Hand-over after the visit to the analytical labs group. They need a benchtop refrigerated and heated recirculating bath. It holds a liquid at a set temperature for samples dipped in it, and pumps the same liquid through outside instruments. We plan on 1,500 a year.

**Place.** At most 280 mm wide, 550 mm deep and 700 mm high, mains cord and hoses off. Two people lift it: 35 kg dry at most. Rooms are at 10 to 30 °C, stores up to 40 °C.

**Bath.** Water or water and glycol, -10 to 90 °C, at least 7 L and 110 mm deep. The opening must pass a 140 x 130 mm rack. The lid must lift with one gloved hand and under 10 N.

**Performance.**
- At least 200 W of cooling at 20 °C.
- From 20 to 80 °C within an hour.
- No saw-tooth swings from a refrigerator switching on and off.
- Pump: at least 0.15 bar against a closed line, and 8 L/min into an open one.

**Connections.** Their hoses have M16 x 1 union nuts and need a clear bore of at least 7 mm. Their drain nipples are G1/4 male. Supply is 115 V, 60 Hz, on 15 A circuits, so 12 A continuous at most.

**Safety.** Low liquid or overheating must stop heater and pump, even if the heater's control has failed switched on. After overheating it stays off until someone resets it. No vent may pass a 12 mm finger. The site allows no flammable refrigerant.

**Upkeep.** Lab staff clean off dust and drain the bath from the front, without tools.

The designer's answer:

**What has to fit in 280 mm**

The compressor sets the layout. One that gives 250 W of cooling has a shell about 146 mm wide. Beside the bath, in a width of 280 mm, it would leave 134 mm for tank and insulation, and the rack alone needs 130. So the refrigeration goes below and the tank above. Pump, heater and controls form a head at the rear, which leaves the front of the deck free for the lid.

The deck becomes 250 x 485 mm at 448 mm above the bench, and the head's top is at 632 mm. The tank is 170 x 360 mm inside and 156 mm deep. Filled with 8 L it stands 8,000,000 / (170 x 360) = 131 mm deep.

**Keeping heat out and liquid in**

The tank is 1 mm stainless 304: a folded shell and two like ends, TIG-welded together and to the deck. A drawn tank would have fewer seams, but 1,500 a year hardly carries a press tool 156 mm deep. Rigid polyurethane foam, poured between tank and cradle, is 18.5 mm thick at the front, 20 below and 25 elsewhere. Area over thickness, summed over the five faces, is about 10 m, so at -10 °C in a 30 °C room the gain through the foam is 0.025 x 10 x 40 = 10 W. More foam would buy little.

The cradle's sides bear the deck. The cradle stands on two folded uprights, and two brace plates tie it to the base against swaying fore and aft. The front upright is also the fan's shroud. With about 130 N on it, its web bends at the fan opening by 130 x 12.75 / (117 x 1.5² / 6) = 38 MPa, which galvanised sheet, with a tensile strength of at least 270, bears easily.

**The cold circuit**

R134a is non-flammable. I rate the high side at 20.7 bar, which is condensing at about 70 °C, and the low side at 10.3 bar, which covers a 40 °C store. The 8 x 0.9 mm condenser tube sees 2.07 x 6.2 / 1.8 = 7 MPa. The 45 mm accumulator, with a 1 mm wall, sees 1.03 x 43 / 2 = 22 MPa.

The condenser rejects 250 W of cooling and 180 W of compressor input. Its 59 fins of 40 x 200 mm give 0.9 m², so at 30 W/m²K the mean difference is 430 / 27 = 16 K. A 120 mm fan draws room air in through the front and the fins, and blows it out at the sides and rear. A capillary of 0.8 mm bore and 1.8 m length meters the flow. It has no moving parts, and its length will need tuning on the first units.

The evaporator is a stainless coil in the liquid under the head. Switching the compressor to hold temperature would give just the saw-tooth that the customer rejects. While cooling is needed I let it run steadily, and the controller pulses the heater to trim.

**A pump without a wet seal**

An ordinary pump below the tank needs a shaft seal under liquid, right above the compressor's wiring. I hang the pump in the bath instead. The motor stands above and its shaft enters from the top, so a V-ring need only hold back vapour and a slinger throws off splashes. The price is a long overhung shaft, whose whirling speed must be worked out before release and lie well above 3,000 rpm.

The impeller is 40 mm across. At 3,000 rpm its rim runs at 6.3 m/s, and ½ x 1000 x 6.3² is 0.2 bar. It has vanes on both faces, so the 2.5 mm gap round the shaft is a second inlet and the casing needs no exact centring. A jet hole in the casing stirs the bath through the heater. Impeller and casing are moulded in PPS-GF40, which stands hot glycol.

**Stopping the heat twice**

The heater takes 800 W, or 7.0 A. With 0.6 A for the pump, 0.2 for the 5 V supply, 3.4 for the compressor and 0.3 for its fan, the total is 11.5 A.

Solid state relays tend to fail shorted, so the heater's relay can't be the only switch. A manual-reset thermostat and a safety relay stand in series ahead of both heater and pump. The float switch feeds the safety relay's coil. At its lowest the float's underside is 20 mm above the top of the heater's coil, so the coil is still covered when the power drops out. The thermostat's bulb is tied to the top of the heater's last turn, the first place to run dry.

**Sheet, bar and mouldings at 1,500 a year**

Most of the structure is laser-cut and bent, all but the tank's shell with one bend radius: galvanised steel inside the cabinet, 304 for the bath and the head's frame. The painted cabinet panels hold hundreds of 7.5 mm square vents, which suits a turret punch. Sides and rear as one U are too deep for our brake, so the right side is a separate panel, screwed over a lap. The head's cover has 149 mm sides on a 112 mm top. These would foul the brake's punch, so a channel die forms it and the slots are pierced afterwards.

Ports, hangers, drain socket, pump shaft and the capillary's reducer are turned. Tubes are CNC-bent with straights left for the clamp. Fins are stamped with collars, and the hairpins are expanded into them. Handle, bezel and pump parts are moulded with draft and even walls. Gaskets are die-cut from 3 mm silicone sponge and squeezed to 2 mm, down to steel spacers.

I buy the compressor, fans, motor, heater, sensors, relays, supply, drain valve and connectors.

**Building it in two halves**

1. Weld tank, coil, drain socket and deck, and leak-test them. Bolt on the cradle and foam the gap.
2. Fit uprights, condenser, compressor and lines to the base. Lower the bath onto the uprights, braze, evacuate, charge and lag.
3. Thread the two cables to the head down through the deck while the sides are open. Then close the cabinet.
4. Build the head on its riser: ports, sensors, heater and pump first, then chassis, shelf, board and cover.
5. Screw the head down, plug in both cables, test, stick the warning label on the deck, and add the lid with its own.

With mains cord and hoses off, the head lifts out again after four screws and two plugs.

**Against the brief**

- Size: met. 250 mm wide, about 495 deep over the signal cable's loop, 632 high, against 280, 550 and 700.
- Mass: met, 29 kg dry against 35.
- Liquid: met, 8 L and 131 mm deep against 7 and 110.
- Opening: met. The cut-out is 162 x 152 mm, and two coil legs at its rear corners leave 162 x 146 clear for the 140 x 130 rack.
- Lid: weight met. Lid 0.40 kg, liner 0.28 and handle about 0.02 make 7 N of the 10 allowed. The handle is 84 mm wide inside, for four bare fingers; it has to be tried with the labs' gloves, and widened if they jam.
- Current: 11.5 A of 12 at rated values, so not shown: a heater 8% strong would exceed it. It must be ordered to a closer tolerance, or the controller must throttle it while the compressor runs.
- Hoses and drain: met. M16 x 1 with 8 mm bore against 7, and G1/4 female behind a hand-screwed plug.
- Fingers: met. Vents are 7.5 mm square, so 10.6 corner to corner against 12, the head's slots 2 mm wide, and the small fan's grille opens 6.4 mm. The front panel is open below, but stands 9 mm above the bench.
- Refrigerant and 40 °C store: met. R134a is non-flammable, and at 40 °C it reaches 9.2 bar of the low side's 10.3.
- Upkeep: met. The front panel's four ball studs pull out of rubber grommets, which bares condenser, drain valve and plug.
- Low level and overheating: met by the circuit, to be proved on each unit.
- Heating: 8 x 4.19 x 60 / 0.8 = 2,510 s, or 42 min before losses, with the compressor off. To be tested.
- Cooling: the compressor is rated 250 W. To be tested in the cabinet, in rooms at 10 and 30 °C, as are the -10 and 90 °C ends and the steadiness.
- Pump: 0.2 bar by the sum above, and an estimated 10 L/min beside a 5 L/min stirring jet. To be tested.
- Output of 1,500 a year: the processes suit it, but it is not costed.

These weak spots are still open. Deck and tank are one weldment, so the steel round the opening follows the bath's temperature: hot at 90 °C, wet with dew at -10. Bare skin would burn on it, so deck and lid each carry a yellow polyester label that warns of the hot surface. The labs must say whether that will do; if not, the opening needs an insulating rim. The deck has only 21 mm of flat steel in front of the lid, so the labels are 70 x 16 mm. Tank, coil, foam and cradle can't be parted, so a leaking coil costs the whole bath. The folded corners of deck and lid are closed to a hairline and not welded, so they can hold dirt. The signal cable hangs free for about 200 mm behind the head, so that it can be unplugged. Taking out the electronics shelf means cutting cable ties. The corners need sealing and the cable a clip, and the labs have to be asked about the one-piece bath and the cut ties.

design.py (build123d, millimetres) builds the pieces and their assembly, and ends with product, the parts list, where each made piece names the folder of its shop programs. Its other words: bodies: what moves as one, the first standing still; joins: how the copies of a body hold; joints: a tree, each at 0 in the pose drawn; after: joints that move first; holds_by: the pair that keeps a setting, or hand, or load; loose: taken away before the rest moves; flexible: thin and springy; stops: copies that meet at the end of a range; cables: drawn only; order: each copy with the way it comes from, and how far; show: about six seconds of the product at work; set: formed after fitting; comes_out: pulls right out; in_place: wound, tied or threaded where it sits; yearly: how many are made in a year; spec: the ratings, loads, sizes and flows of such a product; harnesses: wires and cables with their ends, holds and runs, cut to length; fills: oil, gas, sand, potting or vacuum in a vessel, not drawn. Part 1 of 4:

FILE: design.py
"""Refrigerated and heated circulating bath, 115 V. y runs from the deck's rear edge to the front."""
from itertools import pairwise
from math import atan2, copysign, degrees

from build123d import *


# Sheet work
THIN, THICK, PLATE, BEND_R = 1, 1.5, 2, 1.5
GASKET, SQUEEZED, GASKET_W, STOP_D = 3, 2, 6, 5  # closed-cell silicone sponge, squeezed a third, down to steel stops
CLEAR, WIDE = {3: 3.4, 4: 4.5}, 5.5  # the wide hole is for M4 across bends and welds
CLINCH = {3: 4.2, 4: 5.4, 6: 8.7}  # holes for clinch nuts
RIVET_HOLE, RIVET_BULB, STANDOFF_M4 = 4.1, 5.8, 7.1

# Cabinet
DECK_W, DECK_L, DECK_Z, RIM = 250, 485, 448, 17.5
MID, UNDER_DECK = DECK_L / 2, DECK_Z - THICK
CASE_W, REAR, SEAM, SEAM_GAP = 238, 6, 450, 2
FRONT, SIDE_END = DECK_L - REAR, SEAM - SEAM_GAP / 2
BASE_Z, CRADLE_Z = 10, 268
FLOOR, CASE_Z = BASE_Z + THICK, BASE_Z - THIN
TUCK = 5  # of the sides behind the deck's rim: less than the feet are high, so they drop out on the bench
CASE_H = DECK_Z - RIM + TUCK - CASE_Z
VENT, RELIEF = 7.5, 2
RETURN, TOP_LIP, LAP_Z = 24, 5, 45  # flanges of the sides, and the foot of their lap
REAR_VENTS = ((0, 116), 10, 9, 19)  # middle, pitch, columns, rows
SIDE_VENTS = ((244.5, 127), 14.5, 13, 15)
FRONT_VENTS = ((0, 121), 10, 17, 18)
REAR_SCREW = (0, 247.5)
FRAME_W, SUPPORT_W, BULKHEAD_W, LEDGE = 224, 176, 232, 24  # base and cradle, rear support, front support
BULKHEAD_Y, FRAME_FRONT = 386.5, SIDE_END - THIN  # front faces
CRADLE_Y = (32, FRAME_FRONT - BEND_R - THIN)  # ends of its sides
BUSHES = [(-72, 16, 10, 9, 13, 5.6, 5), (-47, 16, 12.7, 11.4, 15.7, 6.6, 7.2)]  # x, y, hole, flats, head, its height, cord
GROMMET = (-60, 26.5)
CORD_GROMMET, LEG_GROMMET, CATCH_GROMMET = (18, 14, 23), (12, 8, 16), (8, 5, 11)  # hole, bore, flange


def pairs(x, *ys):
    return [(side * x, y) for y in ys for side in (-1, 1)]


FEET, SKIRT_SCREWS = pairs(99, 32, 422), pairs(101, 105, 350)
FRONT_SCREWS, CATCHES = pairs(102, BASE_Z + 10.5, CRADLE_Z - 11), pairs(104, 60, 400)  # x and z
LAP_SCREWS = [(REAR + 14, z) for z in (65, 240, 415)]  # y and z
BRACE_SCREWS, BRACE_RIVETS = [[(y, z) for y in (52, 140)] for z in (BASE_Z + 10.5, CRADLE_Z + 11)]  # y and z
FRAME_RIVETS = pairs(80, 21, 373)  # studs take their place at the top
RELAY, RELAY_TERMINALS, RELAY_PAD, RELAY_TIP = (-50, 306), pairs(12.7, -24.3, 24.3), 14, 38
RELAY_PITCH, HOOD_W, HOOD_H, HOOD_L, HOOD_SCREW = 47.6, 56, 36, 76, 37

# Bath
TANK_W, TANK_Y, TANK_Z, TANK_R = 172, (66, 426), 289, 4  # outside of the shell
TANK_LEG, TANK_FOOT, TANK_STUD = 60, 19, (20, 11)  # the ends stand on the cradle
TANK_ENDS, FOAM_Y = (TANK_Y[0], TANK_Y[1] + THIN), (40, CRADLE_Y[1])
TANK_STUDS = pairs(TANK_STUD[0], *[y - TANK_STUD[1] for y in TANK_ENDS])
DRAIN, DRAIN_L, DRAIN_BORE, G14 = (-55, 414), 31, 8, 13.157  # ISO 228 G1/4, made tight with thread sealant
DRAIN_NECK, DRAIN_D, DRAIN_HEAD, ELBOW = 12, 18, 18, (27, 19)  # the elbow's male and female leg
DRAIN_Z = TANK_Z - DRAIN_L - ELBOW[0] + 9
LID_W, LID_L, LID_H, LID_Y = 214, 208, 9, 357
LABEL, LABEL_Y = (70, 16, 0.2), (471.5, 430)  # hot-surface warnings: on the deck, between lid and front bend, and on the lid
MOUTH_W, MOUTH_L, MOUTH_Y = 162, 152, 346
LINER_BEND, LINER_LEG, LINER_CORNER = 120, 15, 9
HANDLE_L, HANDLE_W, HANDLE_H, HANDLE_SCREWS = 116, 17, 41, pairs(47, 0)
HEAD_Y = 150  # middle of the riser
BRIDGE = (205, 197, 141.5)  # width, length, middle
HEAD_PLATE = (160, 168, 148)
HATCH = (136, 140)  # under the head
BRIDGE_Z = DECK_Z + SQUEEZED
PLATE_Z = BRIDGE_Z + PLATE + SQUEEZED
BRIDGE_SCREWS, PLATE_SCREWS = pairs(95, 56.5, 226.5), pairs(74.5, 70, 226)

# Riser and what hangs from it
RISER_W, RISER_L, PILLAR = 100, 144, 25
RISER_Z = PLATE_Z + PLATE + SQUEEZED
WELL = RISER_Z + THICK
PILLARS = pairs(42, 88, 212)
PORT_X, PORT_Z, PORT_TIP, PORT_L = 25.5, 471, 28, 60
PORT_THREAD, PORT_NOSE, PORT_HEX, PORT_AF = 16, 10, 5, 18  # M16 x 1 for hose union nuts
PORT_BODY, PORT_SPIGOT, PORT_BORE, PORT_SOCKET = 15, 13, 8, (10.1, 8)
PORT_SEAT = HEAD_Y - RISER_L / 2 - PORT_TIP
PUMP_Y, DIP_Y, HANGER_X, HANGER_D, HANGER_L = 132, 110, 37, 8, 110
HANGERS, MOTOR_STUDS, SPACER, MOTOR_SHAFT, STACK = pairs(HANGER_X, PUMP_Y), pairs(24, PUMP_Y), 16, 46, 25
MOTOR_Z, MOTOR_FLAT, V_RING = WELL + SPACER, 2, 4.5
SEAL_T, GLAND_SEAL = 1.5, 1.2  # the glands' sealing rings, and the sensors' soft ones as their nuts squeeze them
PUMP_WALL, PUMP_R, IMPELLER_D, VANES = 2.5, 28, 40, 6  # 0.2 bar, or 10 L/min beside the jet, at 3000 rpm and 9 W
IMPELLER_DISC, VANE_H, BACK_VANE_H, VANE_GAP = 2, 5, 2, 1.5
BOWL_H = BACK_VANE_H + IMPELLER_DISC + VANE_H + 2 * VANE_GAP + PUMP_WALL
PUMP_Z = RISER_Z - HANGER_L - PUMP_WALL  # where cover and bowl meet
OUTLET = (PORT_X, DIP_Y - PUMP_Y)
IMPELLER_Z, HUB = PUMP_Z - VANE_GAP - BACK_VANE_H, 7
SHAFT_D, SHAFT_L, SET_SCREW = 10, RISER_Z - V_RING - IMPELLER_Z, 95  # from the shoulder
SHAFT_SOCKET = IMPELLER_Z + SHAFT_L - MOTOR_Z + MOTOR_SHAFT  # the motor's shaft stands on its floor, which sets the impeller's height
SPIGOT_D, SPIGOT_L, SPIGOT_FLAT = 6.9, 6.7, 2.85
HEATER_R, HEATER_PITCH, HEATER_TURNS, HEATER_Y = 28, 9, 2.5, 184
HEATER_LEGS = [(-HEATER_R, HEATER_Y), (HEATER_R, HEATER_Y + HEATER_PITCH * HEATER_TURNS)]
HEATER_D, HEATER_DROP, BULB_D, GLAND_Z = 6.5, 125, 5, RISER_Z - GLAND_SEAL
HEATER_Z = RISER_Z - SEAL_T  # its nuts are done up to 8 N m on metal rings, which earths the sheath to the riser
HEATER_END = 41  # the cold ends lift its tabs out of the riser, to where fingers reach them
CROWN_Y = HEATER_LEGS[1][1] - 0.75 * HEATER_PITCH  # top of the heater's last turn, the first place to run dry
FLOAT, PROBE, BULB = (0, 98), (35, 180), (0, CROWN_Y + (HEATER_D + BULB_D) / 2)
FLOAT_DROP, FLOAT_H, FLOAT_TRAVEL = 46, 20, 8

# Head; places on its front and rear walls are x and z, on its side y and z
HEAD_W, HEAD_REAR, HEAD_FRONT, HEAD_TOP, COVER_H = 112, 38, 222, 632, 149
HEAD_MID, CHASSIS_Z, CHASSIS_W = (HEAD_REAR + HEAD_FRONT) / 2, WELL + PILLAR, HEAD_W - 2 * THICK - 0.6
NEST = 0.4  # lengthwise play of the chassis in the cover, and of the shelf in the chassis
BACK, FACE = HEAD_REAR + THICK, HEAD_FRONT - THICK - NEST  # outsides of the chassis
SHELF_Y = (BACK + THICK, FACE - THICK - NEST)
LIP_W, LIP_H, LIP_SCREW = 101, 15, (0, 623)
SLOT, SLOT_PITCH = (25, 2), 4.65
COVER_SLOTS, COVER_BANK, REAR_SLOTS, REAR_BANK = [(131, 572.5), (131, 509)], 13, (-3.8, 519.5), 8
HEAD_FAN, HEAD_FAN_PITCH = (0, 566), 32
SWITCH, INLET, SOCKET, JACK = (37.4, 557.5), (37.4, 516), (-37.4, 544.5), (-5, 608)
SWITCH_CUT, IEC_CUT, JACK_SIZE, JACK_Y = (22.2, 30.2), (24.6, 32), (15.6, 13.2), BACK - 0.5
SHELF_SCREWS = pairs(43.4, 593)
TERMINALS, SAFETY_RELAY, FUSE = (0, 59), (0, 87), (-45, 62)  # on the chassis floor
FLOOR_WINDOW, FLOOR_WINDOW_Y, GUARD_L = (70, 108), 158, 45  # for motor and leads
EAR, FUSE_EAR = 22, 10
FLOOR_STUDS = pairs(EAR, TERMINALS[1], SAFETY_RELAY[1]) + [(FUSE[0] + FUSE_EAR, FUSE[1])]
CUTOUT_Z, CUTOUT_SCREW, DIAL_X, DIAL_D, RESET_X, RESET_D, RESET_TRAVEL = 601, 19, 5, 16, -9, 6, 2  # in the front wall
LOOMS, LOOM_BUSH, LOOM_SLOT = [*pairs(42, 154), (-42, 104)], (14, 14, 17, 2, 11), 6  # signals pass the shelf on the left, mains on the right
BOARD_W, BOARD_L, BOARD_T, BOARD_Y, POST = 76, 100, 1.6, 91.5, 16
BOARD_Z = JACK[1] - JACK_SIZE[1] / 2 - BOARD_T
JACK_PEGS, JACK_TABS = [[(JACK[0] + x, JACK_Y + y) for x, y in pair] for pair in (pairs(5.7, 8), pairs(7.8, 5))]
SHELF_Z, POSTS = BOARD_Z - POST, pairs(32, 51, 135)
HEATER_RELAY, SUPPLY_Y, SUPPLY_SCREW = (0, 102), 172, 19.5
HEADERS = {"J1": (-19, 135), "J6": (-2, 135), "J7": (17, 135), "J2": (-26, 122), "J3": (28, 122), "J4": (28, 110), "J5": (28, 64), "J10": (28, 84)}
BEZEL_W, BEZEL_H, BEZEL_D, BEZEL_WALL, BEZEL_Z = 100, 94, 12, 2.2, 537
BEZEL_SCREWS, DISPLAY_UP, KEYS_UP = pairs(42, -39, 39), 14, -22  # from the bezel's middle
DISPLAY_SCREWS, DISPLAY_FRONT = pairs(37.5, DISPLAY_UP - 15.5, DISPLAY_UP + 15.5), 7.6
DISPLAY_PINS = (-41.5, 4, -9)  # tips of the backpack's header, on the display
DISPLAY_SEAT, PANE = BEZEL_D - DISPLAY_FRONT - 1.5, (84, 37, 2)  # the glass lies clear behind the pane

# Refrigeration
COMPRESSOR_Y, MOUNT_H = 165, 22
BOX_W, BOX_D, BOX_Y, BOX_Z = 50, 24, 98, 80  # the compressor's terminal box, from its middle and the base
BOX_TABS = [(x, BOX_Y + y) for x in (-12, 2) for y in (5.5, 16.5)] + [(16, BOX_Y + 11)]  # live and neutral of the feed, the same for the fan, earth
MOUNTS = pairs(85, COMPRESSOR_Y - 35, COMPRESSOR_Y + 35)
FIN, FIN_PITCH, FINS, FIN_W, FIN_HOLE = 0.2, 2.7, 59, 40, 7.96
ROWS, ROW_PITCH, CONDENSER_Y, CONDENSER_Z, END_X, END_L = 8, 25, 433, 121, 80, 59
ROW_Z = [CONDENSER_Z + ROW_PITCH * (i - (ROWS - 1) / 2) for i in range(ROWS)]
END_RIVETS, FAN_PITCH = pairs(92, CONDENSER_Z - 60, CONDENSER_Z + 60), 105
BAFFLE_Z = CONDENSER_Z + ROWS * ROW_PITCH / 2 + 1
BAFFLE_RIVETS = pairs(50, BAFFLE_Z + 12)
MOUTH_X, LAP, LINE_X = 88, 6, 104  # open ends of the hairpins, depth of brazed sockets, run of the lines
COIL_X, COIL_Y, COIL_TOP, COIL_PITCH, COIL_TURNS, LEG_Y, LEG_Z = 67, (76, 224), 392, 16, 4, 272, 150
CAPILLARY_R, CAPILLARY_TURNS, DRIER_Y, DRIER_L = 17, 15.25, 302, 70
DRIER_D, DRIER_SOCKET, CLIP_BAND, CLIP_REACH, CLIP_POST = 19, 9, 2, 18, 12
DRIER_CLIP = (LINE_X - CLIP_REACH, DRIER_Y + DRIER_L / 2)
ACCUMULATOR_D, ACCUMULATOR_L, ACCUMULATOR_Z, TAPE_T = 45, 115, 115, 9
REDUCER_D, REDUCER_HEAD, REDUCER_PLUG, REDUCER_BORE, REDUCER_LEAD = 8, 4, 6.1, 2.1, 1.2
DISCHARGE_STUB, SUCTION_STUB = (MOUTH_X, 215, 140), (-64, 90, 105)
TRAP_Z, LOOP_X, LOOP_Y, LOOP_Z = 80, -96, 215, 220  # the suction line's rising loop holds liquid back and takes up the compressor's shaking
SOCKET_X = MOUTH_X - LAP

# Centre lines of the bent tubes: corners, diameter, wall, bend radius
LOOP = [(-COIL_X, COIL_Y[0]), (COIL_X, COIL_Y[0]), (COIL_X, COIL_Y[1]), (-COIL_X, COIL_Y[1])]
SPIRAL = [(*LOOP[i % 4], COIL_TOP - i * COIL_PITCH / 4) for i in range(4 * COIL_TURNS + 2)]
EVAPORATOR = ([(-COIL_X, LEG_Y, ACCUMULATOR_Z + ACCUMULATOR_L - LAP - 2), (-COIL_X, LEG_Y, COIL_TOP), *SPIRAL,
               (COIL_X, LEG_Y, SPIRAL[-1][2]), (COIL_X, LEG_Y, LEG_Z)], 8, 0.9, 20)  # fed at its lowest turn; the vapour leaves at the top
HAIRPIN = ([(MOUTH_X, 0, 0), (-98, 0, 0), (-98, 0, ROW_PITCH), (MOUTH_X, 0, ROW_PITCH)], 8, 0.9, ROW_PITCH / 2)
RETURN_BEND = ([(0, 0, 0), (ROW_PITCH, 0, 0), (ROW_PITCH, 0, ROW_PITCH), (0, 0, ROW_PITCH)], 6, 0.8, ROW_PITCH / 2)
DISCHARGE = ([(SOCKET_X, *DISCHARGE_STUB[1:]), (LINE_X, *DISCHARGE_STUB[1:]), (LINE_X, 260, DISCHARGE_STUB[2]), (LINE_X, 260, 90), (LINE_X, 300, 90),
              (LINE_X, 300, ROW_Z[-1]), (LINE_X, CONDENSER_Y, ROW_Z[-1]), (SOCKET_X, CONDENSER_Y, ROW_Z[-1])], 6, 0.8, 12)
LIQUID = ([(SOCKET_X, CONDENSER_Y, ROW_Z[0]), (LINE_X, CONDENSER_Y, ROW_Z[0]), (LINE_X, DRIER_Y + DRIER_L - LAP, ROW_Z[0])], 6, 0.8, 12)
SUCTION = ([(-COIL_X, LEG_Y, ACCUMULATOR_Z + LAP), (-COIL_X, LEG_Y, TRAP_Z), (LOOP_X, LOOP_Y, TRAP_Z), (LOOP_X, LOOP_Y, LOOP_Z), (LOOP_X, SUCTION_STUB[1], LOOP_Z),
            (LOOP_X, *SUCTION_STUB[1:]), (SUCTION_STUB[0] + LAP, *SUCTION_STUB[1:])], 10, 0.9, 20)
LAGGING = ([(-COIL_X, LEG_Y, ACCUMULATOR_Z), *SUCTION[0][1:-1], SUCTION_STUB], SUCTION[1] + 2 * TAPE_T, TAPE_T - 0.03, SUCTION[3])
PORT_TUBE = ([(0, PORT_TIP + PORT_L - PORT_SOCKET[1], PORT_Z), (0, DIP_Y, PORT_Z), (0, DIP_Y, PUMP_Z + PUMP_WALL + 0.5)], 10, 1, 15)
CAPILLARY_IN, CAPILLARY_OUT = DRIER_Y + DRIER_SOCKET + LAP - LEG_Y - CAPILLARY_R, LEG_Z + 2 * LAP - ROW_Z[0] - CAPILLARY_R  # both tips stand clear of the braze
CAPILLARY = (2, 0.6, CAPILLARY_R, (LINE_X - COIL_X) / CAPILLARY_TURNS, CAPILLARY_TURNS, CAPILLARY_IN, CAPILLARY_OUT)

CUT = Mode.SUBTRACT
ABOVE, BELOW = (Align.CENTER, Align.CENTER, Align.MIN), (Align.CENTER, Align.CENTER, Align.MAX)
UP, DOWN, AFT, FORE, LEFT, RIGHT = (0, 0, 1), (0, 0, -1), (0, -1, 0), (0, 1, 0), (-1, 0, 0), (1, 0, 0)

# What holds and earths the wiring
SHELF_TOP, CHASSIS_TOP = SHELF_Z + THICK, CHASSIS_Z + THICK
TIE_H, TIE_HOLE, RING_L = 10, 4.8, 18
TIES = {  # push-in tie mounts: sheet, seat, the way it stands, the way the wires run
    "cord drop": ("Brace-1", (-FRAME_W / 2, 64, 140), RIGHT, DOWN), "cord side": ("Brace-1", (-FRAME_W / 2, 135, 57), RIGHT, FORE),
    "link drop": ("Brace-1", (-FRAME_W / 2, 52, 128), RIGHT, DOWN), "link side": ("Brace-1", (-FRAME_W / 2, 120, 44), RIGHT, FORE),
    "cord base": ("Base-1", (THICK - FRAME_W / 2, 272, 22), RIGHT, FORE), "cord end": ("Base-1", (THICK - FRAME_W / 2, 328, 22), RIGHT, FORE),
    "link end": ("Base-1", (-80, 234, FLOOR), UP, RIGHT), "compressor": ("Base-1", (4, 330, FLOOR), UP, AFT), "condenser fan": ("Base-1", (22, 320, FLOOR), UP, AFT),
    "heater": ("Chassis-1", (44, 152, CHASSIS_TOP), UP, FORE), "probe": ("Chassis-1", (-44, 176, CHASSIS_TOP), UP, AFT), "float": ("Chassis-1", (-44, 119, CHASSIS_TOP), UP, FORE),
    "mains": ("Shelf-1", (40, 120, SHELF_Z), DOWN, FORE), "relays": ("Shelf-1", (-42, 126, SHELF_Z), DOWN, FORE), "head fan": ("Shelf-1", (45, 72, SHELF_TOP), UP, FORE),
    "panel left": ("Shelf-1", (-42, 182, SHELF_Z), DOWN, AFT), "panel right": ("Shelf-1", (33, 204, SHELF_Z), DOWN, LEFT), "probe plug": ("Shelf-1", (-45, 137, SHELF_TOP), UP, AFT),
}
EARTHS = {  # a stud for each earth wire: sheet, seat, the way its ring terminal points
    "cord": ("Base-1", (40, 324, FLOOR), AFT), "compressor": ("Base-1", (58, 324, FLOOR), AFT), "riser": ("Riser-1", (-39, 199, WELL), RIGHT),
    "inlet": ("Chassis-1", (33, 50, CHASSIS_TOP), FORE), "outlet": ("Chassis-1", (-32, 96, CHASSIS_TOP), AFT),
    "strap": ("Chassis-1", (-44, 199, CHASSIS_TOP), RIGHT), "supply": ("Chassis-1", (44, 199, CHASSIS_TOP), AFT),
}


# ---------------------------------------------------------------- features

def square(middle, pitch):
    return [(middle[0] + x, middle[1] + y) for x, y in pairs(pitch / 2, -pitch / 2, pitch / 2)]


def relay_screws(middle):
    return [(middle[0], middle[1] + side * RELAY_PITCH / 2) for side in (-1, 1)]


def earth_holes(sheet):
    return [seat[:2] for copy, seat, _ in EARTHS.values() if copy == sheet]


def tie_holes(sheet, *ways):
    """Places, in the plane of the sheet, of the tie mounts that stand on it these ways."""
    return [[c for c, w in zip(seat, way) if not w] for copy, seat, way, _ in TIES.values() if copy == sheet and way in ways]


def plan(y0, z=0):
    """Plane for the product's x and y on a piece whose origin lies at y0."""
    return Plane((0, -y0, z))


def wall(y, z0=0):
    """Plane for the product's x and z on a piece whose origin lies at z0."""
    return Plane((0, y, -z0), RIGHT, AFT)


def flank(x, y0=0, z0=0):
    """Plane for the product's y and z on a piece whose origin lies at y0, z0."""
    return Plane((x, -y0, -z0), FORE, RIGHT)


def pierce(plane, shape, places, depth=2.5):
    """Cuts a hole (a diameter), a window (width, height) or a sketch at each place."""
    if not isinstance(shape, Sketch):
        with BuildSketch(mode=Mode.PRIVATE) as opening:
            Rectangle(*shape) if isinstance(shape, tuple) else Circle(shape / 2)
        shape = opening.sketch
    punch = extrude(Pos(0, 0, -depth) * shape, 2 * depth, dir=UP, mode=Mode.PRIVATE)
    with Locations(*[plane.location * Pos(*p) for p in places]):
        add(punch, mode=CUT)


def window(w, h, r=4):
    with BuildSketch(mode=Mode.PRIVATE) as opening:
        RectangleRounded(w, h, r)
    return opening.sketch


def oblong(d, play):
    with BuildSketch(mode=Mode.PRIVATE) as opening:
        SlotCenterToCenter(play, d, rotation=90)
    return opening.sketch


def slots(count):
    with BuildSketch(mode=Mode.PRIVATE) as bank:
        with GridLocations(SLOT_PITCH, 0, count, 1):
            SlotOverall(*SLOT, rotation=90)
    return bank.sketch


def vents(middle, pitch, columns, rows):
    return [(middle[0] + pitch * (i - (columns - 1) / 2), middle[1] + pitch * (j - (rows - 1) / 2)) for j in range(rows) for i in range(columns)]


def flange(edge, out, up, length, height, t, r=BEND_R, wider=0, corner=0):
    """A right-angled bend and its leg; edge is the middle of the line where the outer faces would meet."""
    with BuildPart(mode=Mode.PRIVATE) as leg:
        with BuildSketch(Plane.XZ):
            with Locations((-r - t, r + t)):
                Circle(r + t)
                Circle(r, mode=CUT)
                Rectangle(r + t, r + t, align=(Align.MIN, Align.MAX), mode=Mode.INTERSECT)
        extrude(amount=length / 2, both=True)
        with Locations((-t / 2, 0, r + t)):
            Box(t, length + 2 * wider, height - r - t, align=ABOVE)
        if corner:
            fillet(leg.edges().filter_by(Axis.X).group_by(Axis.Z)[-1], corner)
    return Plane(edge, out, up) * leg.part


def pan(w, l, t, sides=0, rear=0, front=0, up=UP, r=BEND_R):
    """A sheet, w x l outside, its outer face on z = 0, with flanges of the given heights."""
    bend = r + t
    flat_w, y0, y1 = w - 2 * bend * bool(sides), bend * bool(rear) - l / 2, l / 2 - bend * bool(front)
    wider = r - 0.2 if sides and rear and front else 0  # corners are closed to a hairline and not welded
    with BuildPart(mode=Mode.PRIVATE) as sheet:
        with Locations((0, (y0 + y1) / 2, up[2] * t / 2)):
            Box(flat_w, y1 - y0, t)
        for side, height in ((-1, rear), (1, front)):
            if sides:
                add(flange((side * w / 2, (y0 + y1) / 2, 0), (side, 0, 0), up, y1 - y0, sides, t, r, wider))
            if height:
                add(flange((0, side * l / 2, 0), (0, side, 0), up, flat_w, height, t, r, wider))
    return sheet.part


def bent(corners, d, thickness, r):
    """A bent tube with its origin at its first end."""
    points = [Vector(p) - Vector(corners[0]) for p in corners]
    with BuildPart(mode=Mode.PRIVATE) as tube:
        with BuildLine():
            at = points[0]
            for a, b, c in zip(points, points[1:], points[2:]):
                u, v = (b - a).normalized(), (c - b).normalized()
                setback = r * (u - v).length / (u + v).length
                if (b - u * setback - at).length > 0.01:
                    Line(at, b - u * setback)
                at = TangentArc(b - u * setback, b + v * setback, tangent=u) @ 1
            Line(at, points[-1])
        with BuildSketch(Plane((0, 0, 0), z_dir=points[1])):
            Circle(d / 2)
            Circle(d / 2 - thickness, mode=CUT)
        sweep()
    return tube.part


def coiled(d, thickness, r, pitch, turns, lead_in, lead_out):
    """A right-handed coil about z that starts at (r, 0, 0), with straight ends."""
    with BuildPart(mode=Mode.PRIVATE) as coil:
        with BuildSketch(Plane((r, 0, 0), RIGHT, FORE), mode=Mode.PRIVATE) as ring:
            Circle(d / 2)
            if thickness:
                Circle(d / 2 - thickness, mode=CUT)
        section = ring.sketch.face()
        quarter = sweep(section, Edge.make_helix(pitch, pitch / 4, r), is_frenet=True, mode=Mode.PRIVATE)
        add([Pos(0, 0, i * pitch / 4) * Rot(0, 0, 90 * i) * quarter for i in range(int(4 * turns))])
        extrude(section, -lead_in)
        extrude(Pos(0, 0, turns * pitch) * Rot(0, 0, 360 * turns) * section, lead_out)
    return coil.part


def turned(*profile):
    """A solid of revolution about z from (diameter, z) corners."""
    with BuildPart(mode=Mode.PRIVATE) as piece:
        with BuildSketch(Plane.XZ):
            Polygon(*[(d / 2, z) for d, z in profile], align=None)
        revolve(axis=Axis.Z)
    return piece.part


def hexagon(flats, z, height, bore=0):
    with BuildPart(mode=Mode.PRIVATE) as prism:
        with BuildSketch(Plane.XY.offset(z)):
            RegularPolygon(flats / 2, 6, major_radius=False)
            if bore:
                Circle(bore / 2, mode=CUT)
        extrude(amount=height)
    return prism.part


def ring(d, bore, height):
    return turned((bore, 0), (d, 0), (d, height), (bore, height))


# ---------------------------------------------------------------- cabinet

HOOD_SCREWS = [(RELAY[0] + x, y) for x, y in pairs(HOOD_SCREW, RELAY[1])]
BASE_NUTS = SKIRT_SCREWS + relay_screws(RELAY) + HOOD_SCREWS


def make_base():
    rear = REAR + THIN + 2
    with BuildPart() as base:
        with Locations((0, (rear + FRAME_FRONT) / 2 - MID)):
            add(pan(FRAME_W, FRAME_FRONT - rear, THICK, sides=18, front=18))
        pierce(plan(MID), CLINCH[6], FEET + MOUNTS)
        pierce(plan(MID), CLINCH[4], BASE_NUTS)
        pierce(plan(MID), STANDOFF_M4, [DRIER_CLIP])
        pierce(plan(MID), RIVET_HOLE, FRAME_RIVETS)
        pierce(plan(MID), 4, earth_holes("Base-1"))
        pierce(plan(MID), TIE_HOLE, tie_holes("Base-1", UP))
        pierce(flank(-FRAME_W / 2, MID, BASE_Z), TIE_HOLE, tie_holes("Base-1", RIGHT))
        pierce(wall(FRAME_FRONT - MID, BASE_Z), CLINCH[4], FRONT_SCREWS[:2])
        pierce(wall(FRAME_FRONT - MID, BASE_Z), window(2 * END_X + 4, ROWS * ROW_PITCH + 2), [(0, CONDENSER_Z)])  # clears the fins

        for side in (-1, 1):
            pierce(flank(side * FRAME_W / 2, MID, BASE_Z), CLINCH[4], BRACE_SCREWS)
        pierce(flank(FRAME_W / 2, MID, BASE_Z), window(DRIER_L, DRIER_D + 6), [(DRIER_CLIP[1], ROW_Z[0])])
    return base.part


def upright(width, y0, toward, places):
    """A channel that stands between base and cradle, the outside of its web on y = 0."""
    height = CRADLE_Z - FLOOR
    with BuildPart(mode=Mode.PRIVATE) as channel:
        add(Plane((0, 0, height / 2), RIGHT, toward) * pan(width, height, THICK, rear=LEDGE, front=LEDGE))
        pierce(plan(y0), RIVET_HOLE, places)
        pierce(plan(y0, height), WIDE, places)
    return channel.part


def make_rear_support():
    with BuildPart() as support:
        add(upright(SUPPORT_W, REAR + THIN, FORE, FRAME_RIVETS[:2]))
        pierce(wall(0, FLOOR), window(110, 200), [(0, 120)])
        pierce(wall(0, FLOOR), CLINCH[4], [REAR_SCREW])
        pierce(plan(REAR + THIN, CRADLE_Z - FLOOR), window(25, 25), [GROMMET])
    return support.part


def make_bulkhead():  # front support and fan shroud
    with BuildPart() as bulkhead:
        add(upright(BULKHEAD_W, BULKHEAD_Y, AFT, FRAME_RIVETS[2:]))
        pierce(wall(0, FLOOR), (16, 40), pairs(BULKHEAD_W / 2, FLOOR), LEDGE)  # clears the base's sides
        pierce(wall(0, FLOOR), 115, [(0, CONDENSER_Z)])
        pierce(wall(0, FLOOR), 4, square((0, CONDENSER_Z), FAN_PITCH))
        pierce(wall(0, FLOOR), RIVET_HOLE, END_RIVETS + BAFFLE_RIVETS)
        pierce(wall(0, FLOOR), window(36, 14), [(BULKHEAD_W / 2, ROW_Z[0]), (BULKHEAD_W / 2, ROW_Z[-1])])  # the lines pass here
    return bulkhead.part


def make_brace():  # shear plate from base to cradle, against swaying fore and aft
    (y0, z0), (y1, z1), edge = BRACE_SCREWS[0], BRACE_RIVETS[1], 9
    with BuildPart() as brace:
        extrude(window(y1 - y0 + 2 * edge, z1 - z0 + 2 * edge), THICK)
        pierce(Plane.XY, WIDE, pairs((y1 - y0) / 2, (z0 - z1) / 2))
        pierce(Plane.XY, RIVET_HOLE, pairs((y1 - y0) / 2, (z1 - z0) / 2))
        pierce(Plane((-(y0 + y1) / 2, -(z0 + z1) / 2, 0)), TIE_HOLE, tie_holes("Brace-1", RIGHT))
    return brace.part


def make_cradle():  # holds the foamed tank, and its sides bear the deck
    ear = 24
    with BuildPart() as cradle:
        with Locations((0, sum(CRADLE_Y) / 2 - MID)):
            add(pan(FRAME_W, CRADLE_Y[1] - CRADLE_Y[0], THIN, sides=UNDER_DECK - CRADLE_Z))
        with Locations((0, CRADLE_Y[0] - MID)):
            Box(SUPPORT_W, 2 * (LEDGE - 2), THIN, align=ABOVE)  # lies on the rear support
        for x, y in pairs((FRAME_W - ear) / 2 - BEND_R - THIN, FRAME_FRONT - MID):
            add(flange((x, y, THIN), FORE, DOWN, ear - 1, 20, THIN, corner=2))
        pierce(plan(MID), 4, FRAME_RIVETS)
        pierce(plan(MID), CLEAR[4], TANK_STUDS[:2])
        pierce(plan(MID), oblong(CLEAR[4], 2.5), TANK_STUDS[2:])  # for the welded tank's length
        pierce(plan(MID), oblong(DRAIN_D + 1, 2), [DRAIN])
        pierce(plan(MID), CORD_GROMMET[0], [GROMMET])
        pierce(plan(MID), LEG_GROMMET[0], pairs(COIL_X, LEG_Y))
        pierce(wall(FRAME_FRONT - MID, CRADLE_Z), CLINCH[4], FRONT_SCREWS[2:])
        for side in (-1, 1):
            pierce(flank(side * FRAME_W / 2, MID, CRADLE_Z), RIVET_HOLE, BRACE_RIVETS)
    return cradle.part


def case_side(side, start):
    """A side of the cabinet, with a skirt under the base, a lip behind the deck's rim and a return that is screwed to the frame's front."""
    x, depth, bend, inward = side * CASE_W / 2, SIDE_END - REAR, BEND_R + THIN, (-side, 0, 0)
    skirt = depth - 94
    with BuildPart(mode=Mode.PRIVATE) as panel:
        with Locations((x - side * THIN / 2, start)):
            Box(THIN, depth - bend - start, CASE_H, align=(Align.CENTER, Align.MIN, Align.MIN))
        pierce(flank(x), (skirt + 2 * RELIEF, 2 * bend), [(depth / 2, 0), (depth / 2, CASE_H)])
        add(flange((x, depth / 2, 0), DOWN, inward, skirt, RETURN, THIN))
        add(flange((x - side * THIN, depth / 2, CASE_H), UP, (side, 0, 0), skirt, TOP_LIP, THIN))
        add(flange((x, depth, CASE_H / 2), FORE, inward, CASE_H, RETURN, THIN))
        pierce(flank(x, REAR, CASE_Z), (VENT, VENT), vents(*SIDE_VENTS))
        pierce(plan(REAR), WIDE, SKIRT_SCREWS)
        pierce(wall(depth, CASE_Z), WIDE, FRONT_SCREWS)
        pierce(wall(depth, CASE_Z), CATCH_GROMMET[0], CATCHES)
    return panel.part


def make_wrapper():
    bend, right, lap = BEND_R + THIN, CASE_W / 2 - THIN, CASE_Z + CASE_H - LAP_Z
    with BuildPart() as wrapper:
        with Locations((right, 0)):
            Box(CASE_W - THIN - bend, THIN, CASE_H, align=(Align.MAX, Align.MIN, Align.MIN))
        pierce(wall(0), (2 * bend, lap + 2 * RELIEF), [(right, CASE_H - lap / 2)])
        add(flange((right, 0, CASE_H - lap / 2), RIGHT, FORE, lap, RETURN, THIN))  # under the right side
        add(flange((-CASE_W / 2, 0, CASE_H / 2), LEFT, FORE, CASE_H, RETURN, THIN))
        add(case_side(-1, RETURN))
        pierce(wall(0, CASE_Z), (VENT, VENT), vents(*REAR_VENTS))
        pierce(wall(0, CASE_Z), WIDE, [REAR_SCREW])
        pierce(flank(right, REAR, CASE_Z), CLINCH[4], LAP_SCREWS)
    return wrapper.part


def make_wrapper_side():  # one U is too deep for the brake, so the right side is screwed on over a lap at the corner
    with BuildPart() as side:
        add(case_side(1, THIN))
        pierce(flank(CASE_W / 2, REAR, CASE_Z), WIDE, LAP_SCREWS)
    return side.part


def make_front_panel():
    height, depth = CASE_H - TUCK - 1, FRONT - SIDE_END - SEAM_GAP
    with BuildPart() as panel:
        add(Plane((0, 0, height / 2), RIGHT, AFT) * pan(CASE_W, height, THIN, sides=depth - BEND_R - THIN))
        for side in (-1, 1):
            add(flange((side * CASE_W / 2, -depth, height / 2), AFT, (-side, 0, 0), height, RETURN, THIN))
        pierce(wall(0, CASE_Z), (VENT, VENT), vents(*FRONT_VENTS))
        pierce(wall(-depth, CASE_Z), 4, CATCHES)
        pierce(wall(-depth, CASE_Z), 10, FRONT_SCREWS)  # clears their heads
    return panel.part


def make_relay_hood():
    bend = BEND_R + THIN
    with BuildPart() as hood:
        with Locations((0, 0, HOOD_H)):
            add(pan(HOOD_W, HOOD_L, THIN, sides=HOOD_H - bend, up=DOWN))
        for side in (-1, 1):
            add(flange((side * (HOOD_W / 2 - THIN), 0, 0), DOWN, (side, 0, 0), HOOD_L, 17, THIN, corner=2))
        pierce(Plane.XY, CLEAR[4], pairs(HOOD_SCREW, 0))
    return hood.part


# ---------------------------------------------------------------- bath

def make_deck():
    with BuildPart() as deck:
        add(pan(DECK_W, DECK_L, THICK, RIM, RIM, RIM, DOWN))
        pierce(plan(MID), window(MOUTH_W, MOUTH_L, 2), [(0, MOUTH_Y)])
        pierce(plan(MID), window(*HATCH), [(0, HEAD_Y)])
        pierce(plan(MID), CLINCH[3], BRIDGE_SCREWS)
        for x, y, hole, flats, *_ in BUSHES:
            with BuildSketch(Plane((x, y - MID, 0))):
                Circle(hole / 2)
                Rectangle(hole + 1, flats, mode=Mode.INTERSECT)
            extrude(amount=-THICK, mode=CUT)
    return deck.part


def make_tank_shell():
    with BuildPart() as shell:
        add(pan(TANK_W, TANK_Y[1] - TANK_Y[0], THIN, sides=UNDER_DECK - TANK_Z, r=TANK_R))
        pierce(plan(sum(TANK_Y) / 2), EVAPORATOR[1] + 0.1, pairs(COIL_X, LEG_Y))
        pierce(plan(sum(TANK_Y) / 2), DRAIN_BORE, [DRAIN])
    return shell.part


def tank_section(length):
    with BuildPart(mode=Mode.PRIVATE) as section:
        Box(TANK_W, UNDER_DECK - TANK_Z, length, align=(Align.CENTER, Align.MIN, Align.MIN))
        fillet(section.edges().filter_by(Axis.Z).group_by(Axis.Y)[0], TANK_R + THIN)
    return section.part


def make_tank_end():
    drop = TANK_Z - CRADLE_Z - THIN
    with BuildPart() as end:
        add(tank_section(THIN))
        Box(TANK_LEG, drop - BEND_R - THIN, THIN, align=(Align.CENTER, Align.MAX, Align.MIN))
        add(flange((0, -drop, 0), AFT, UP, TANK_LEG, TANK_FOOT, THIN))
        pierce(wall(-drop), 4, pairs(*TANK_STUD))
    return end.part


DRAIN_OUTSIDE = [(DRAIN_NECK, 0), (DRAIN_NECK, DRAIN_L - DRAIN_HEAD), (DRAIN_D, DRAIN_L - DRAIN_HEAD), (DRAIN_D, DRAIN_L)]
DRAIN_THREAD, DRAIN_CORE = 11, (11.8, 14)


def make_drain_socket():
    core, depth = DRAIN_CORE
    return turned((DRAIN_BORE, 0), *DRAIN_OUTSIDE, (G14, DRAIN_L), (G14, DRAIN_L - DRAIN_THREAD), (core, DRAIN_L - DRAIN_THREAD),
                  (core, DRAIN_L - depth), (DRAIN_BORE, DRAIN_L - depth))


def make_coil_comb():  # carries the evaporator's turns at the tank's rear
    reach, slot = COIL_Y[0] - TANK_Y[0], EVAPORATOR[1] + 0.4
    with BuildPart() as comb:
        with BuildSketch():
            Rectangle(reach + 6, (COIL_TURNS + 1.5) * COIL_PITCH, align=(Align.MIN, Align.CENTER))
            with Locations((reach + 6, 0)), GridLocations(0, COIL_PITCH, 1, COIL_TURNS + 1):
                SlotCenterToCenter(12, slot, mode=CUT)
        extrude(amount=THICK)
    return comb.part


BLIND_NUT = (6.3, 6)


def make_jacket():  # rigid polyurethane, poured and foamed in place between tank and cradle
    z0, height = CRADLE_Z + THIN, UNDER_DECK - CRADLE_Z - THIN
    with BuildPart() as foam:
        with Locations((0, sum(FOAM_Y) / 2 - MID)):
            Box(FRAME_W - 2 * THIN, FOAM_Y[1] - FOAM_Y[0], height, align=ABOVE)
        fillet(foam.edges().filter_by(Axis.Y).group_by(Axis.Z)[0], BEND_R)
        add(wall(TANK_ENDS[1] - MID, z0 - TANK_Z) * tank_section(TANK_ENDS[1] - TANK_ENDS[0]), mode=CUT)
        add([wall(y - MID, z0 - TANK_Z) * make_tank_end() for y in TANK_ENDS], mode=CUT)
        add(Plane((DRAIN[0], DRAIN[1] - MID, TANK_Z - z0), RIGHT, DOWN) * turned((0, 0), *DRAIN_OUTSIDE, (0, DRAIN_L)), mode=CUT)
        pierce(plan(MID), EVAPORATOR[1], pairs(COIL_X, LEG_Y), 40)
        pierce(plan(MID), LEG_GROMMET[2], pairs(COIL_X, LEG_Y), 2)  # it rises round grommets, rivets and closed nuts
        pierce(plan(MID), 4, TANK_STUDS, THIN)
        for side in (-1, 1):
            pierce(flank(side * FRAME_W / 2, MID, z0), RIVET_BULB, BRACE_RIVETS, 5)
        pierce(plan(MID, height), BLIND_NUT[0], BRIDGE_SCREWS, BLIND_NUT[1])
        pierce(wall(FOAM_Y[1] - MID, z0), 10, CATCHES[2:], 6)  # pegs on the front board leave room for the ball studs
    return foam.part


def flat(size, thickness, opening, *holes):
    """A plate or gasket of the stack under the head, about the riser's middle."""
    with BuildPart(mode=Mode.PRIVATE) as plate:
        with BuildSketch(Plane((0, size[2] - HEAD_Y, 0))):
            RectangleRounded(size[0], size[1], 3)
        extrude(amount=thickness)
        pierce(Plane.XY, opening, [(0, 0)], thickness)
        for d, places in holes:
            pierce(plan(HEAD_Y), d, places, thickness)
    return plate.part


def throat():  # opening under the riser
    with BuildSketch(mode=Mode.PRIVATE) as opening:
        Rectangle(RISER_W - 14, RISER_L - 14)
        chamfer(opening.vertices(), 12)
    return opening.sketch


def make_bridge():
    notches = pairs(85, BRIDGE[2] - BRIDGE[1] / 2)
    return flat(BRIDGE, PLATE, window(*HATCH), (CLINCH[4], BRIDGE_SCREWS), (CLINCH[3], PLATE_SCREWS), ((2, 4), notches))


def make_hatch_gasket():  # self-adhesive, inside the screws
    with BuildPart() as gasket:
        extrude(window(*[size + 2 * GASKET_W for size in HATCH], 4 + GASKET_W), GASKET)
        pierce(Plane.XY, window(*HATCH), [(0, 0)], GASKET)
    return gasket.part


def make_head_plate():
    return flat(HEAD_PLATE, PLATE, throat(), (CLEAR[3], PLATE_SCREWS + PILLARS))


def make_riser_gasket():
    return flat((RISER_W, RISER_L, HEAD_Y), GASKET, throat(), (STOP_D, PILLARS))


def make_lid():
    with BuildPart() as lid:
        add(pan(LID_W, LID_L, THIN, LID_H, LID_H, LID_H, DOWN))
        pierce(Plane.XY, 3.9, HANDLE_SCREWS)
    return lid.part

def make_lid_liner():  # its walls lean in: they steer the lid into the mouth and lead drips back into the tank
    with BuildPart() as liner:
        Box(MOUTH_W, MOUTH_L, THIN, align=BELOW)
        chamfer(liner.edges().filter_by(Axis.Z), LINER_CORNER)
        for way, across, along in ((RIGHT, MOUTH_W, MOUTH_L), (LEFT, MOUTH_W, MOUTH_L), (FORE, MOUTH_L, MOUTH_W), (AFT, MOUTH_L, MOUTH_W)):
            edge = Plane(Vector(way) * across / 2, DOWN, way)
            with BuildSketch(edge, mode=Mode.PRIVATE) as root:
                Rectangle(THIN, along - 2 * LINER_CORNER, align=(Align.MIN, Align.CENTER))
            axis = Axis(edge.origin + Vector(DOWN) * (BEND_R + THIN), edge.y_dir)
            revolve(root.sketch.face(), axis, LINER_BEND)
            extrude(root.sketch.face().rotate(axis, LINER_BEND), LINER_LEG)
        pierce(plan(MOUTH_Y - LID_Y), 3.9, HANDLE_SCREWS)
    return liner.part


def arch(half, shoulder, crown, width):
    """An arch on z = 0 whose legs lean in for draft."""
    with BuildPart(mode=Mode.PRIVATE) as solid:
        with BuildSketch(Plane.XZ):
            with BuildLine():
                top = half - shoulder / 20
                Polyline((-top, shoulder), (-half, 0), (half, 0), (top, shoulder))
                ThreePointArc((top, shoulder), (0, crown), (-top, shoulder))
            make_face()
        extrude(amount=width / 2, both=True)
    return solid.part


def drafted_arch(inset):
    with BuildPart(mode=Mode.PRIVATE) as solid:
        with BuildSketch():
            Rectangle(2 * HANDLE_L, HANDLE_W - 2 * inset)
        extrude(amount=HANDLE_H + 1, taper=1)
        add(arch(HANDLE_L / 2 - inset, 6 - inset / 3, HANDLE_H - inset, 2 * HANDLE_W), mode=Mode.INTERSECT)
    return solid.part


FINGER_ROOM, HANDLE_WALL = (42, 14, HANDLE_H - 6.5), 2.5


def make_handle():
    with BuildPart() as handle:
        add(drafted_arch(0))
        fillet(handle.edges().filter_by(GeomType.ELLIPSE), 1.5)
        add(arch(*FINGER_ROOM, 2 * HANDLE_W), mode=CUT)
        with BuildPart(mode=CUT):  # cored from below round two screw bosses
            add(drafted_arch(HANDLE_WALL))
            with Locations(*HANDLE_SCREWS):
                Cone(3.4, 3.7, 30, align=ABOVE, mode=CUT)
        with Locations(*HANDLE_SCREWS):
            Cone(1.42, 1.25, 15, align=ABOVE, mode=CUT)
    return handle.part


# ---------------------------------------------------------------- refrigeration

def make_fin_pack():
    rows = [(0, z - CONDENSER_Z) for z in ROW_Z]
    with BuildPart() as pack:
        with Locations(*[(0, 0, i * FIN_PITCH) for i in range(FINS)]):
            Box(FIN_W, ROWS * ROW_PITCH, FIN, align=ABOVE)
        with Locations(*rows):
            Cylinder(FIN_HOLE / 2 + FIN, (FINS - 1) * FIN_PITCH + FIN, align=ABOVE)  # the collars
            Cylinder(FIN_HOLE / 2, FINS * FIN_PITCH, align=ABOVE, mode=CUT)
    return pack.part


def make_end_plate():
    height, bend = ROWS * ROW_PITCH + 10, BEND_R + THIN
    with BuildPart() as plate:
        with Locations((0, bend)):
            Box(THIN, END_L - bend, height, align=(Align.MIN, Align.MIN, Align.CENTER))
        add(flange((0, 0, 0), AFT, RIGHT, height, 20, THIN))
        pierce(Plane.YZ, HAIRPIN[1], [(CONDENSER_Y - BULKHEAD_Y, z - CONDENSER_Z) for z in ROW_Z])
        pierce(wall(0, CONDENSER_Z), RIVET_HOLE, [(x - END_X, z) for x, z in END_RIVETS if x > 0])
    return plate.part


def make_baffle():  # roofs the duct, so that the fan draws through the fins
    width, bend = 2 * END_X - 1, BEND_R + THIN
    with BuildPart() as baffle:
        with Locations((0, bend)):
            Box(width, END_L - bend, THIN, align=(Align.CENTER, Align.MIN, Align.MIN))
        add(flange((0, 0, 0), AFT, UP, width, 20, THIN))
        pierce(wall(0, BAFFLE_Z), RIVET_HOLE, BAFFLE_RIVETS)
    return baffle.part


def make_hairpin():
    return bent(*HAIRPIN)


def make_return_bend():
    return bent(*RETURN_BEND)


def make_discharge_line():
    return bent(*DISCHARGE)


def make_liquid_line():
    return bent(*LIQUID)


def make_suction_line():
    return bent(*SUCTION)


def make_evaporator():
    return bent(*EVAPORATOR)


def make_capillary():  # bore 0.8, 1.8 m long
    return coiled(*CAPILLARY)


def make_reducer():
    return turned((REDUCER_BORE, -REDUCER_HEAD), (REDUCER_D, -REDUCER_HEAD), (REDUCER_D, 0), (REDUCER_PLUG, 0), (REDUCER_PLUG, LAP - REDUCER_LEAD),
                  (REDUCER_PLUG - 2 * REDUCER_LEAD, LAP), (REDUCER_BORE, LAP))


# ---------------------------------------------------------------- pump

def make_riser():
    height = CHASSIS_Z - RISER_Z - 0.5
    with BuildPart() as riser:
        add(pan(RISER_W, RISER_L, THICK, height, height, height))
        floor = plan(HEAD_Y)
        pierce(floor, CLEAR[3], PILLARS)
        pierce(floor, CLEAR[4], MOTOR_STUDS + HANGERS)
        pierce(floor, 6.2, [(0, PUMP_Y)])  # the V-ring's lip runs round it
        pierce(floor, 8.4, [FLOAT, PROBE, BULB])
        pierce(floor, 10.6, HEATER_LEGS)
        pierce(floor, window(PORT_TUBE[1] + 0.3, PORT_TUBE[1] + 0.9, 5), pairs(PORT_X, DIP_Y - 0.3))  # the tubes' bends begin here
        pierce(floor, 4, earth_holes("Riser-1"))
        # open at the top: port and tube are welded and tested on the bench, and then dropped in
        pierce(wall(-RISER_L / 2, RISER_Z), oblong(PORT_SPIGOT + 0.2, height), pairs(PORT_X, PORT_Z + height / 2))
    return riser.part


PORT_CONE, PORT_RELIEF = 12, (14.5, 2)


def make_port():
    socket, depth = PORT_SOCKET
    relief, width = PORT_RELIEF
    with BuildPart() as port:
        add(turned((PORT_CONE, 0), (PORT_THREAD - 1.6, 0), (PORT_THREAD, 0.8), (PORT_THREAD, PORT_NOSE - width), (relief, PORT_NOSE - width),
                   (relief, PORT_NOSE), (PORT_BODY, PORT_NOSE), (PORT_BODY, PORT_SEAT), (PORT_SPIGOT, PORT_SEAT), (PORT_SPIGOT, PORT_L),
                   (socket, PORT_L), (socket, PORT_L - depth), (PORT_BORE, PORT_L - depth), (PORT_BORE, (PORT_CONE - PORT_BORE) / 2)))
        add(hexagon(PORT_AF, PORT_NOSE, PORT_HEX, PORT_CONE))
    return port.part


def make_port_tube():
    return bent(*PORT_TUBE)


HANGER_THREAD, SHAFT_THREAD = 9, 9


def make_hanger():
    with BuildPart() as hanger:
        Cylinder(HANGER_D / 2, HANGER_L, align=ABOVE)
        with Locations(Pos(0, 0, HANGER_L), Rot(180, 0, 0)):
            Cylinder(2, HANGER_THREAD, align=BELOW, mode=CUT)
            Cylinder(1.65, HANGER_THREAD + 2, align=BELOW, mode=CUT)
    return hanger.part


def make_pump_shaft():
    with BuildPart() as shaft:
        Cylinder(SHAFT_D / 2, SHAFT_L, align=ABOVE)
        Cylinder(SPIGOT_D / 2, SPIGOT_L, align=BELOW)
        with Locations((SPIGOT_FLAT + 2, 0)):
            Box(4, SHAFT_D, SPIGOT_L, align=BELOW, mode=CUT)  # drives the impeller
        with Locations((0, 0, -SPIGOT_L)):
            Cylinder(1.5, SHAFT_THREAD, align=ABOVE, mode=CUT)
            Cylinder(1.25, SHAFT_THREAD + 2, align=ABOVE, mode=CUT)
        with Locations((0, 0, SHAFT_L)):
            Cylinder(2.5, SHAFT_SOCKET - 0.5, align=BELOW, mode=CUT)  # reamed for the motor's shaft
            Cylinder(2.4, SHAFT_SOCKET, align=BELOW, mode=CUT)
        with Locations(Plane((0, 0, SET_SCREW), z_dir=RIGHT)):
            Cylinder(1.5, SHAFT_D, align=ABOVE, mode=CUT)
    return shaft.part


def make_impeller():  # main vanes toward +z; the back vanes make the gap round the shaft a second inlet
    with BuildPart() as impeller:
        Cone(IMPELLER_D / 2, IMPELLER_D / 2 - 0.05, IMPELLER_DISC, align=ABOVE)
        Cone(6, 5.85, HUB, align=ABOVE)
        for face, height in ((Plane.XY.offset(IMPELLER_DISC), VANE_H), (Plane((0, 0, 0), RIGHT, DOWN), BACK_VANE_H)):
            with BuildSketch(face):
                with PolarLocations(IMPELLER_D / 4 + 3.6, VANES):
                    SlotOverall(IMPELLER_D / 2 - 8.6, 1.6)
            extrude(amount=height, taper=1)
        fillet([e for e in impeller.edges().filter_by_position(Axis.Z, IMPELLER_DISC - 0.01, IMPELLER_DISC + 0.01) if e.length < 2 * IMPELLER_D], 0.5)
        with BuildSketch():
            Circle(SPIGOT_D / 2 + 0.05)
            with Locations((SPIGOT_FLAT + 2.05, 0)):
                Rectangle(4, SHAFT_D, mode=CUT)
        extrude(amount=HUB, mode=CUT)
    return impeller.part


def casing(grow, ears=False):
    """Outline of the pump chamber, which runs out to the outlet."""
    big, small, reach = PUMP_R + grow, 6 + grow, Vector(OUTLET).length
    c = (big - small) / reach
    s = (1 - c * c) ** 0.5
    with BuildSketch(mode=Mode.PRIVATE) as outline:
        Circle(big)
        with Locations(OUTLET):
            Circle(small)
        Polygon((big * c, -big * s), (reach + small * c, -small * s), (reach + small * c, small * s), (big * c, big * s),
                align=None, rotation=degrees(atan2(OUTLET[1], OUTLET[0])))
        if ears:
            SlotCenterToCenter(2 * HANGER_X, 14)
    return outline.sketch


def make_pump_cover():
    with BuildPart() as cover:
        extrude(casing(PUMP_WALL, True), PUMP_WALL)
        with Locations((*OUTLET, PUMP_WALL)):
            Cone(7.3, 7.15, 8, align=ABOVE)
            Cone(5.1, 5.2, 8, align=ABOVE, mode=CUT)  # the supply tube plugs in
        pierce(Plane.XY, PORT_BORE, [OUTLET], 3)
        pierce(Plane.XY, SHAFT_D + 5, [(0, 0)], 3)  # the upper inlet eye
        pierce(Plane.XY, WIDE, pairs(HANGER_X, 0), 3)
    return cover.part


def chamber():
    with BuildPart(mode=Mode.PRIVATE) as room:
        extrude(casing(0), BOWL_H - PUMP_WALL, dir=DOWN, taper=1)
        fillet(room.edges().group_by(Axis.Z)[0], 0.8)
        with BuildSketch(wall(PUMP_R)):  # the jet that stirs the bath, aimed through the heater
            Polygon((-3.2, 0), (-2.8, -4), (2.8, -4), (3.2, 0), align=None)
        extrude(amount=PUMP_WALL + 2, both=True)
    return room.part


def make_pump_bowl():
    with BuildPart() as bowl:
        extrude(casing(PUMP_WALL), BOWL_H, dir=DOWN, taper=1)
        fillet(bowl.edges().group_by(Axis.Z)[0], 3)
        with BuildSketch():
            SlotCenterToCenter(2 * HANGER_X, 14)
        extrude(amount=-PUMP_WALL)
        add(chamber(), mode=CUT)
        pierce(Plane.XY.offset(-BOWL_H), 20, [(0, 0)], 3)  # the inlet eye
        pierce(Plane.XY, WIDE, pairs(HANGER_X, 0), 3)
    return bowl.part


SLINGER, SLINGER_T = (22, SHAFT_D - 0.6), 2  # stretched onto the pump shaft


def make_slinger():
    return ring(*SLINGER, SLINGER_T)


# ---------------------------------------------------------------- head

def make_chassis():
    height = HEAD_TOP - BEND_R - THICK - CHASSIS_Z
    rear, front = wall(BACK - HEAD_MID, CHASSIS_Z), wall(FACE - HEAD_MID, CHASSIS_Z)
    behind_bezel = wall(FACE - HEAD_MID, CHASSIS_Z - BEZEL_Z)
    with BuildSketch() as grille:
        Circle(18.2)
        Circle(11.8, mode=CUT)
        Rectangle(40, 2, mode=CUT)
        Rectangle(2, 40, mode=CUT)
    with BuildPart() as chassis:
        with Locations((0, -NEST / 2)):
            add(pan(CHASSIS_W, FACE - BACK, THICK, rear=height, front=height))
        pierce(rear, grille.sketch, [HEAD_FAN])
        pierce(rear, CLEAR[3], square(HEAD_FAN, HEAD_FAN_PITCH))
        pierce(rear, slots(REAR_BANK), [REAR_SLOTS])
        pierce(rear, SWITCH_CUT, [SWITCH])
        pierce(rear, IEC_CUT, [INLET, SOCKET])  # IEC 60320 snap-in inlet and outlet
        pierce(rear, (JACK_SIZE[0] + 0.8, JACK_SIZE[1] + 0.8), [JACK])  # 8P8C jack
        for side in (rear, front):
            pierce(side, CLEAR[4], SHELF_SCREWS)
            pierce(side, CLINCH[4], [LIP_SCREW])
        pierce(behind_bezel, window(84, 62), [(0, 2)])
        pierce(behind_bezel, CLEAR[3], BEZEL_SCREWS)
        pierce(front, CLEAR[4], pairs(CUTOUT_SCREW, CUTOUT_Z))  # the cut-out's screws, dial, index and button
        pierce(front, DIAL_D + 1, [(DIAL_X, CUTOUT_Z)])
        pierce(front, THICK, [(DIAL_X, CUTOUT_Z + DIAL_D / 2 + 3)])
        pierce(front, RESET_D + 1, [(RESET_X, CUTOUT_Z)])
        pierce(plan(HEAD_MID), window(*FLOOR_WINDOW), [(0, FLOOR_WINDOW_Y)])
        pierce(plan(HEAD_MID), CLEAR[3], PILLARS)
        pierce(plan(HEAD_MID), 4, earth_holes("Chassis-1"))
        pierce(plan(HEAD_MID), TIE_HOLE, tie_holes("Chassis-1", UP))
        pierce(plan(HEAD_MID), 3, FLOOR_STUDS)
    return chassis.part
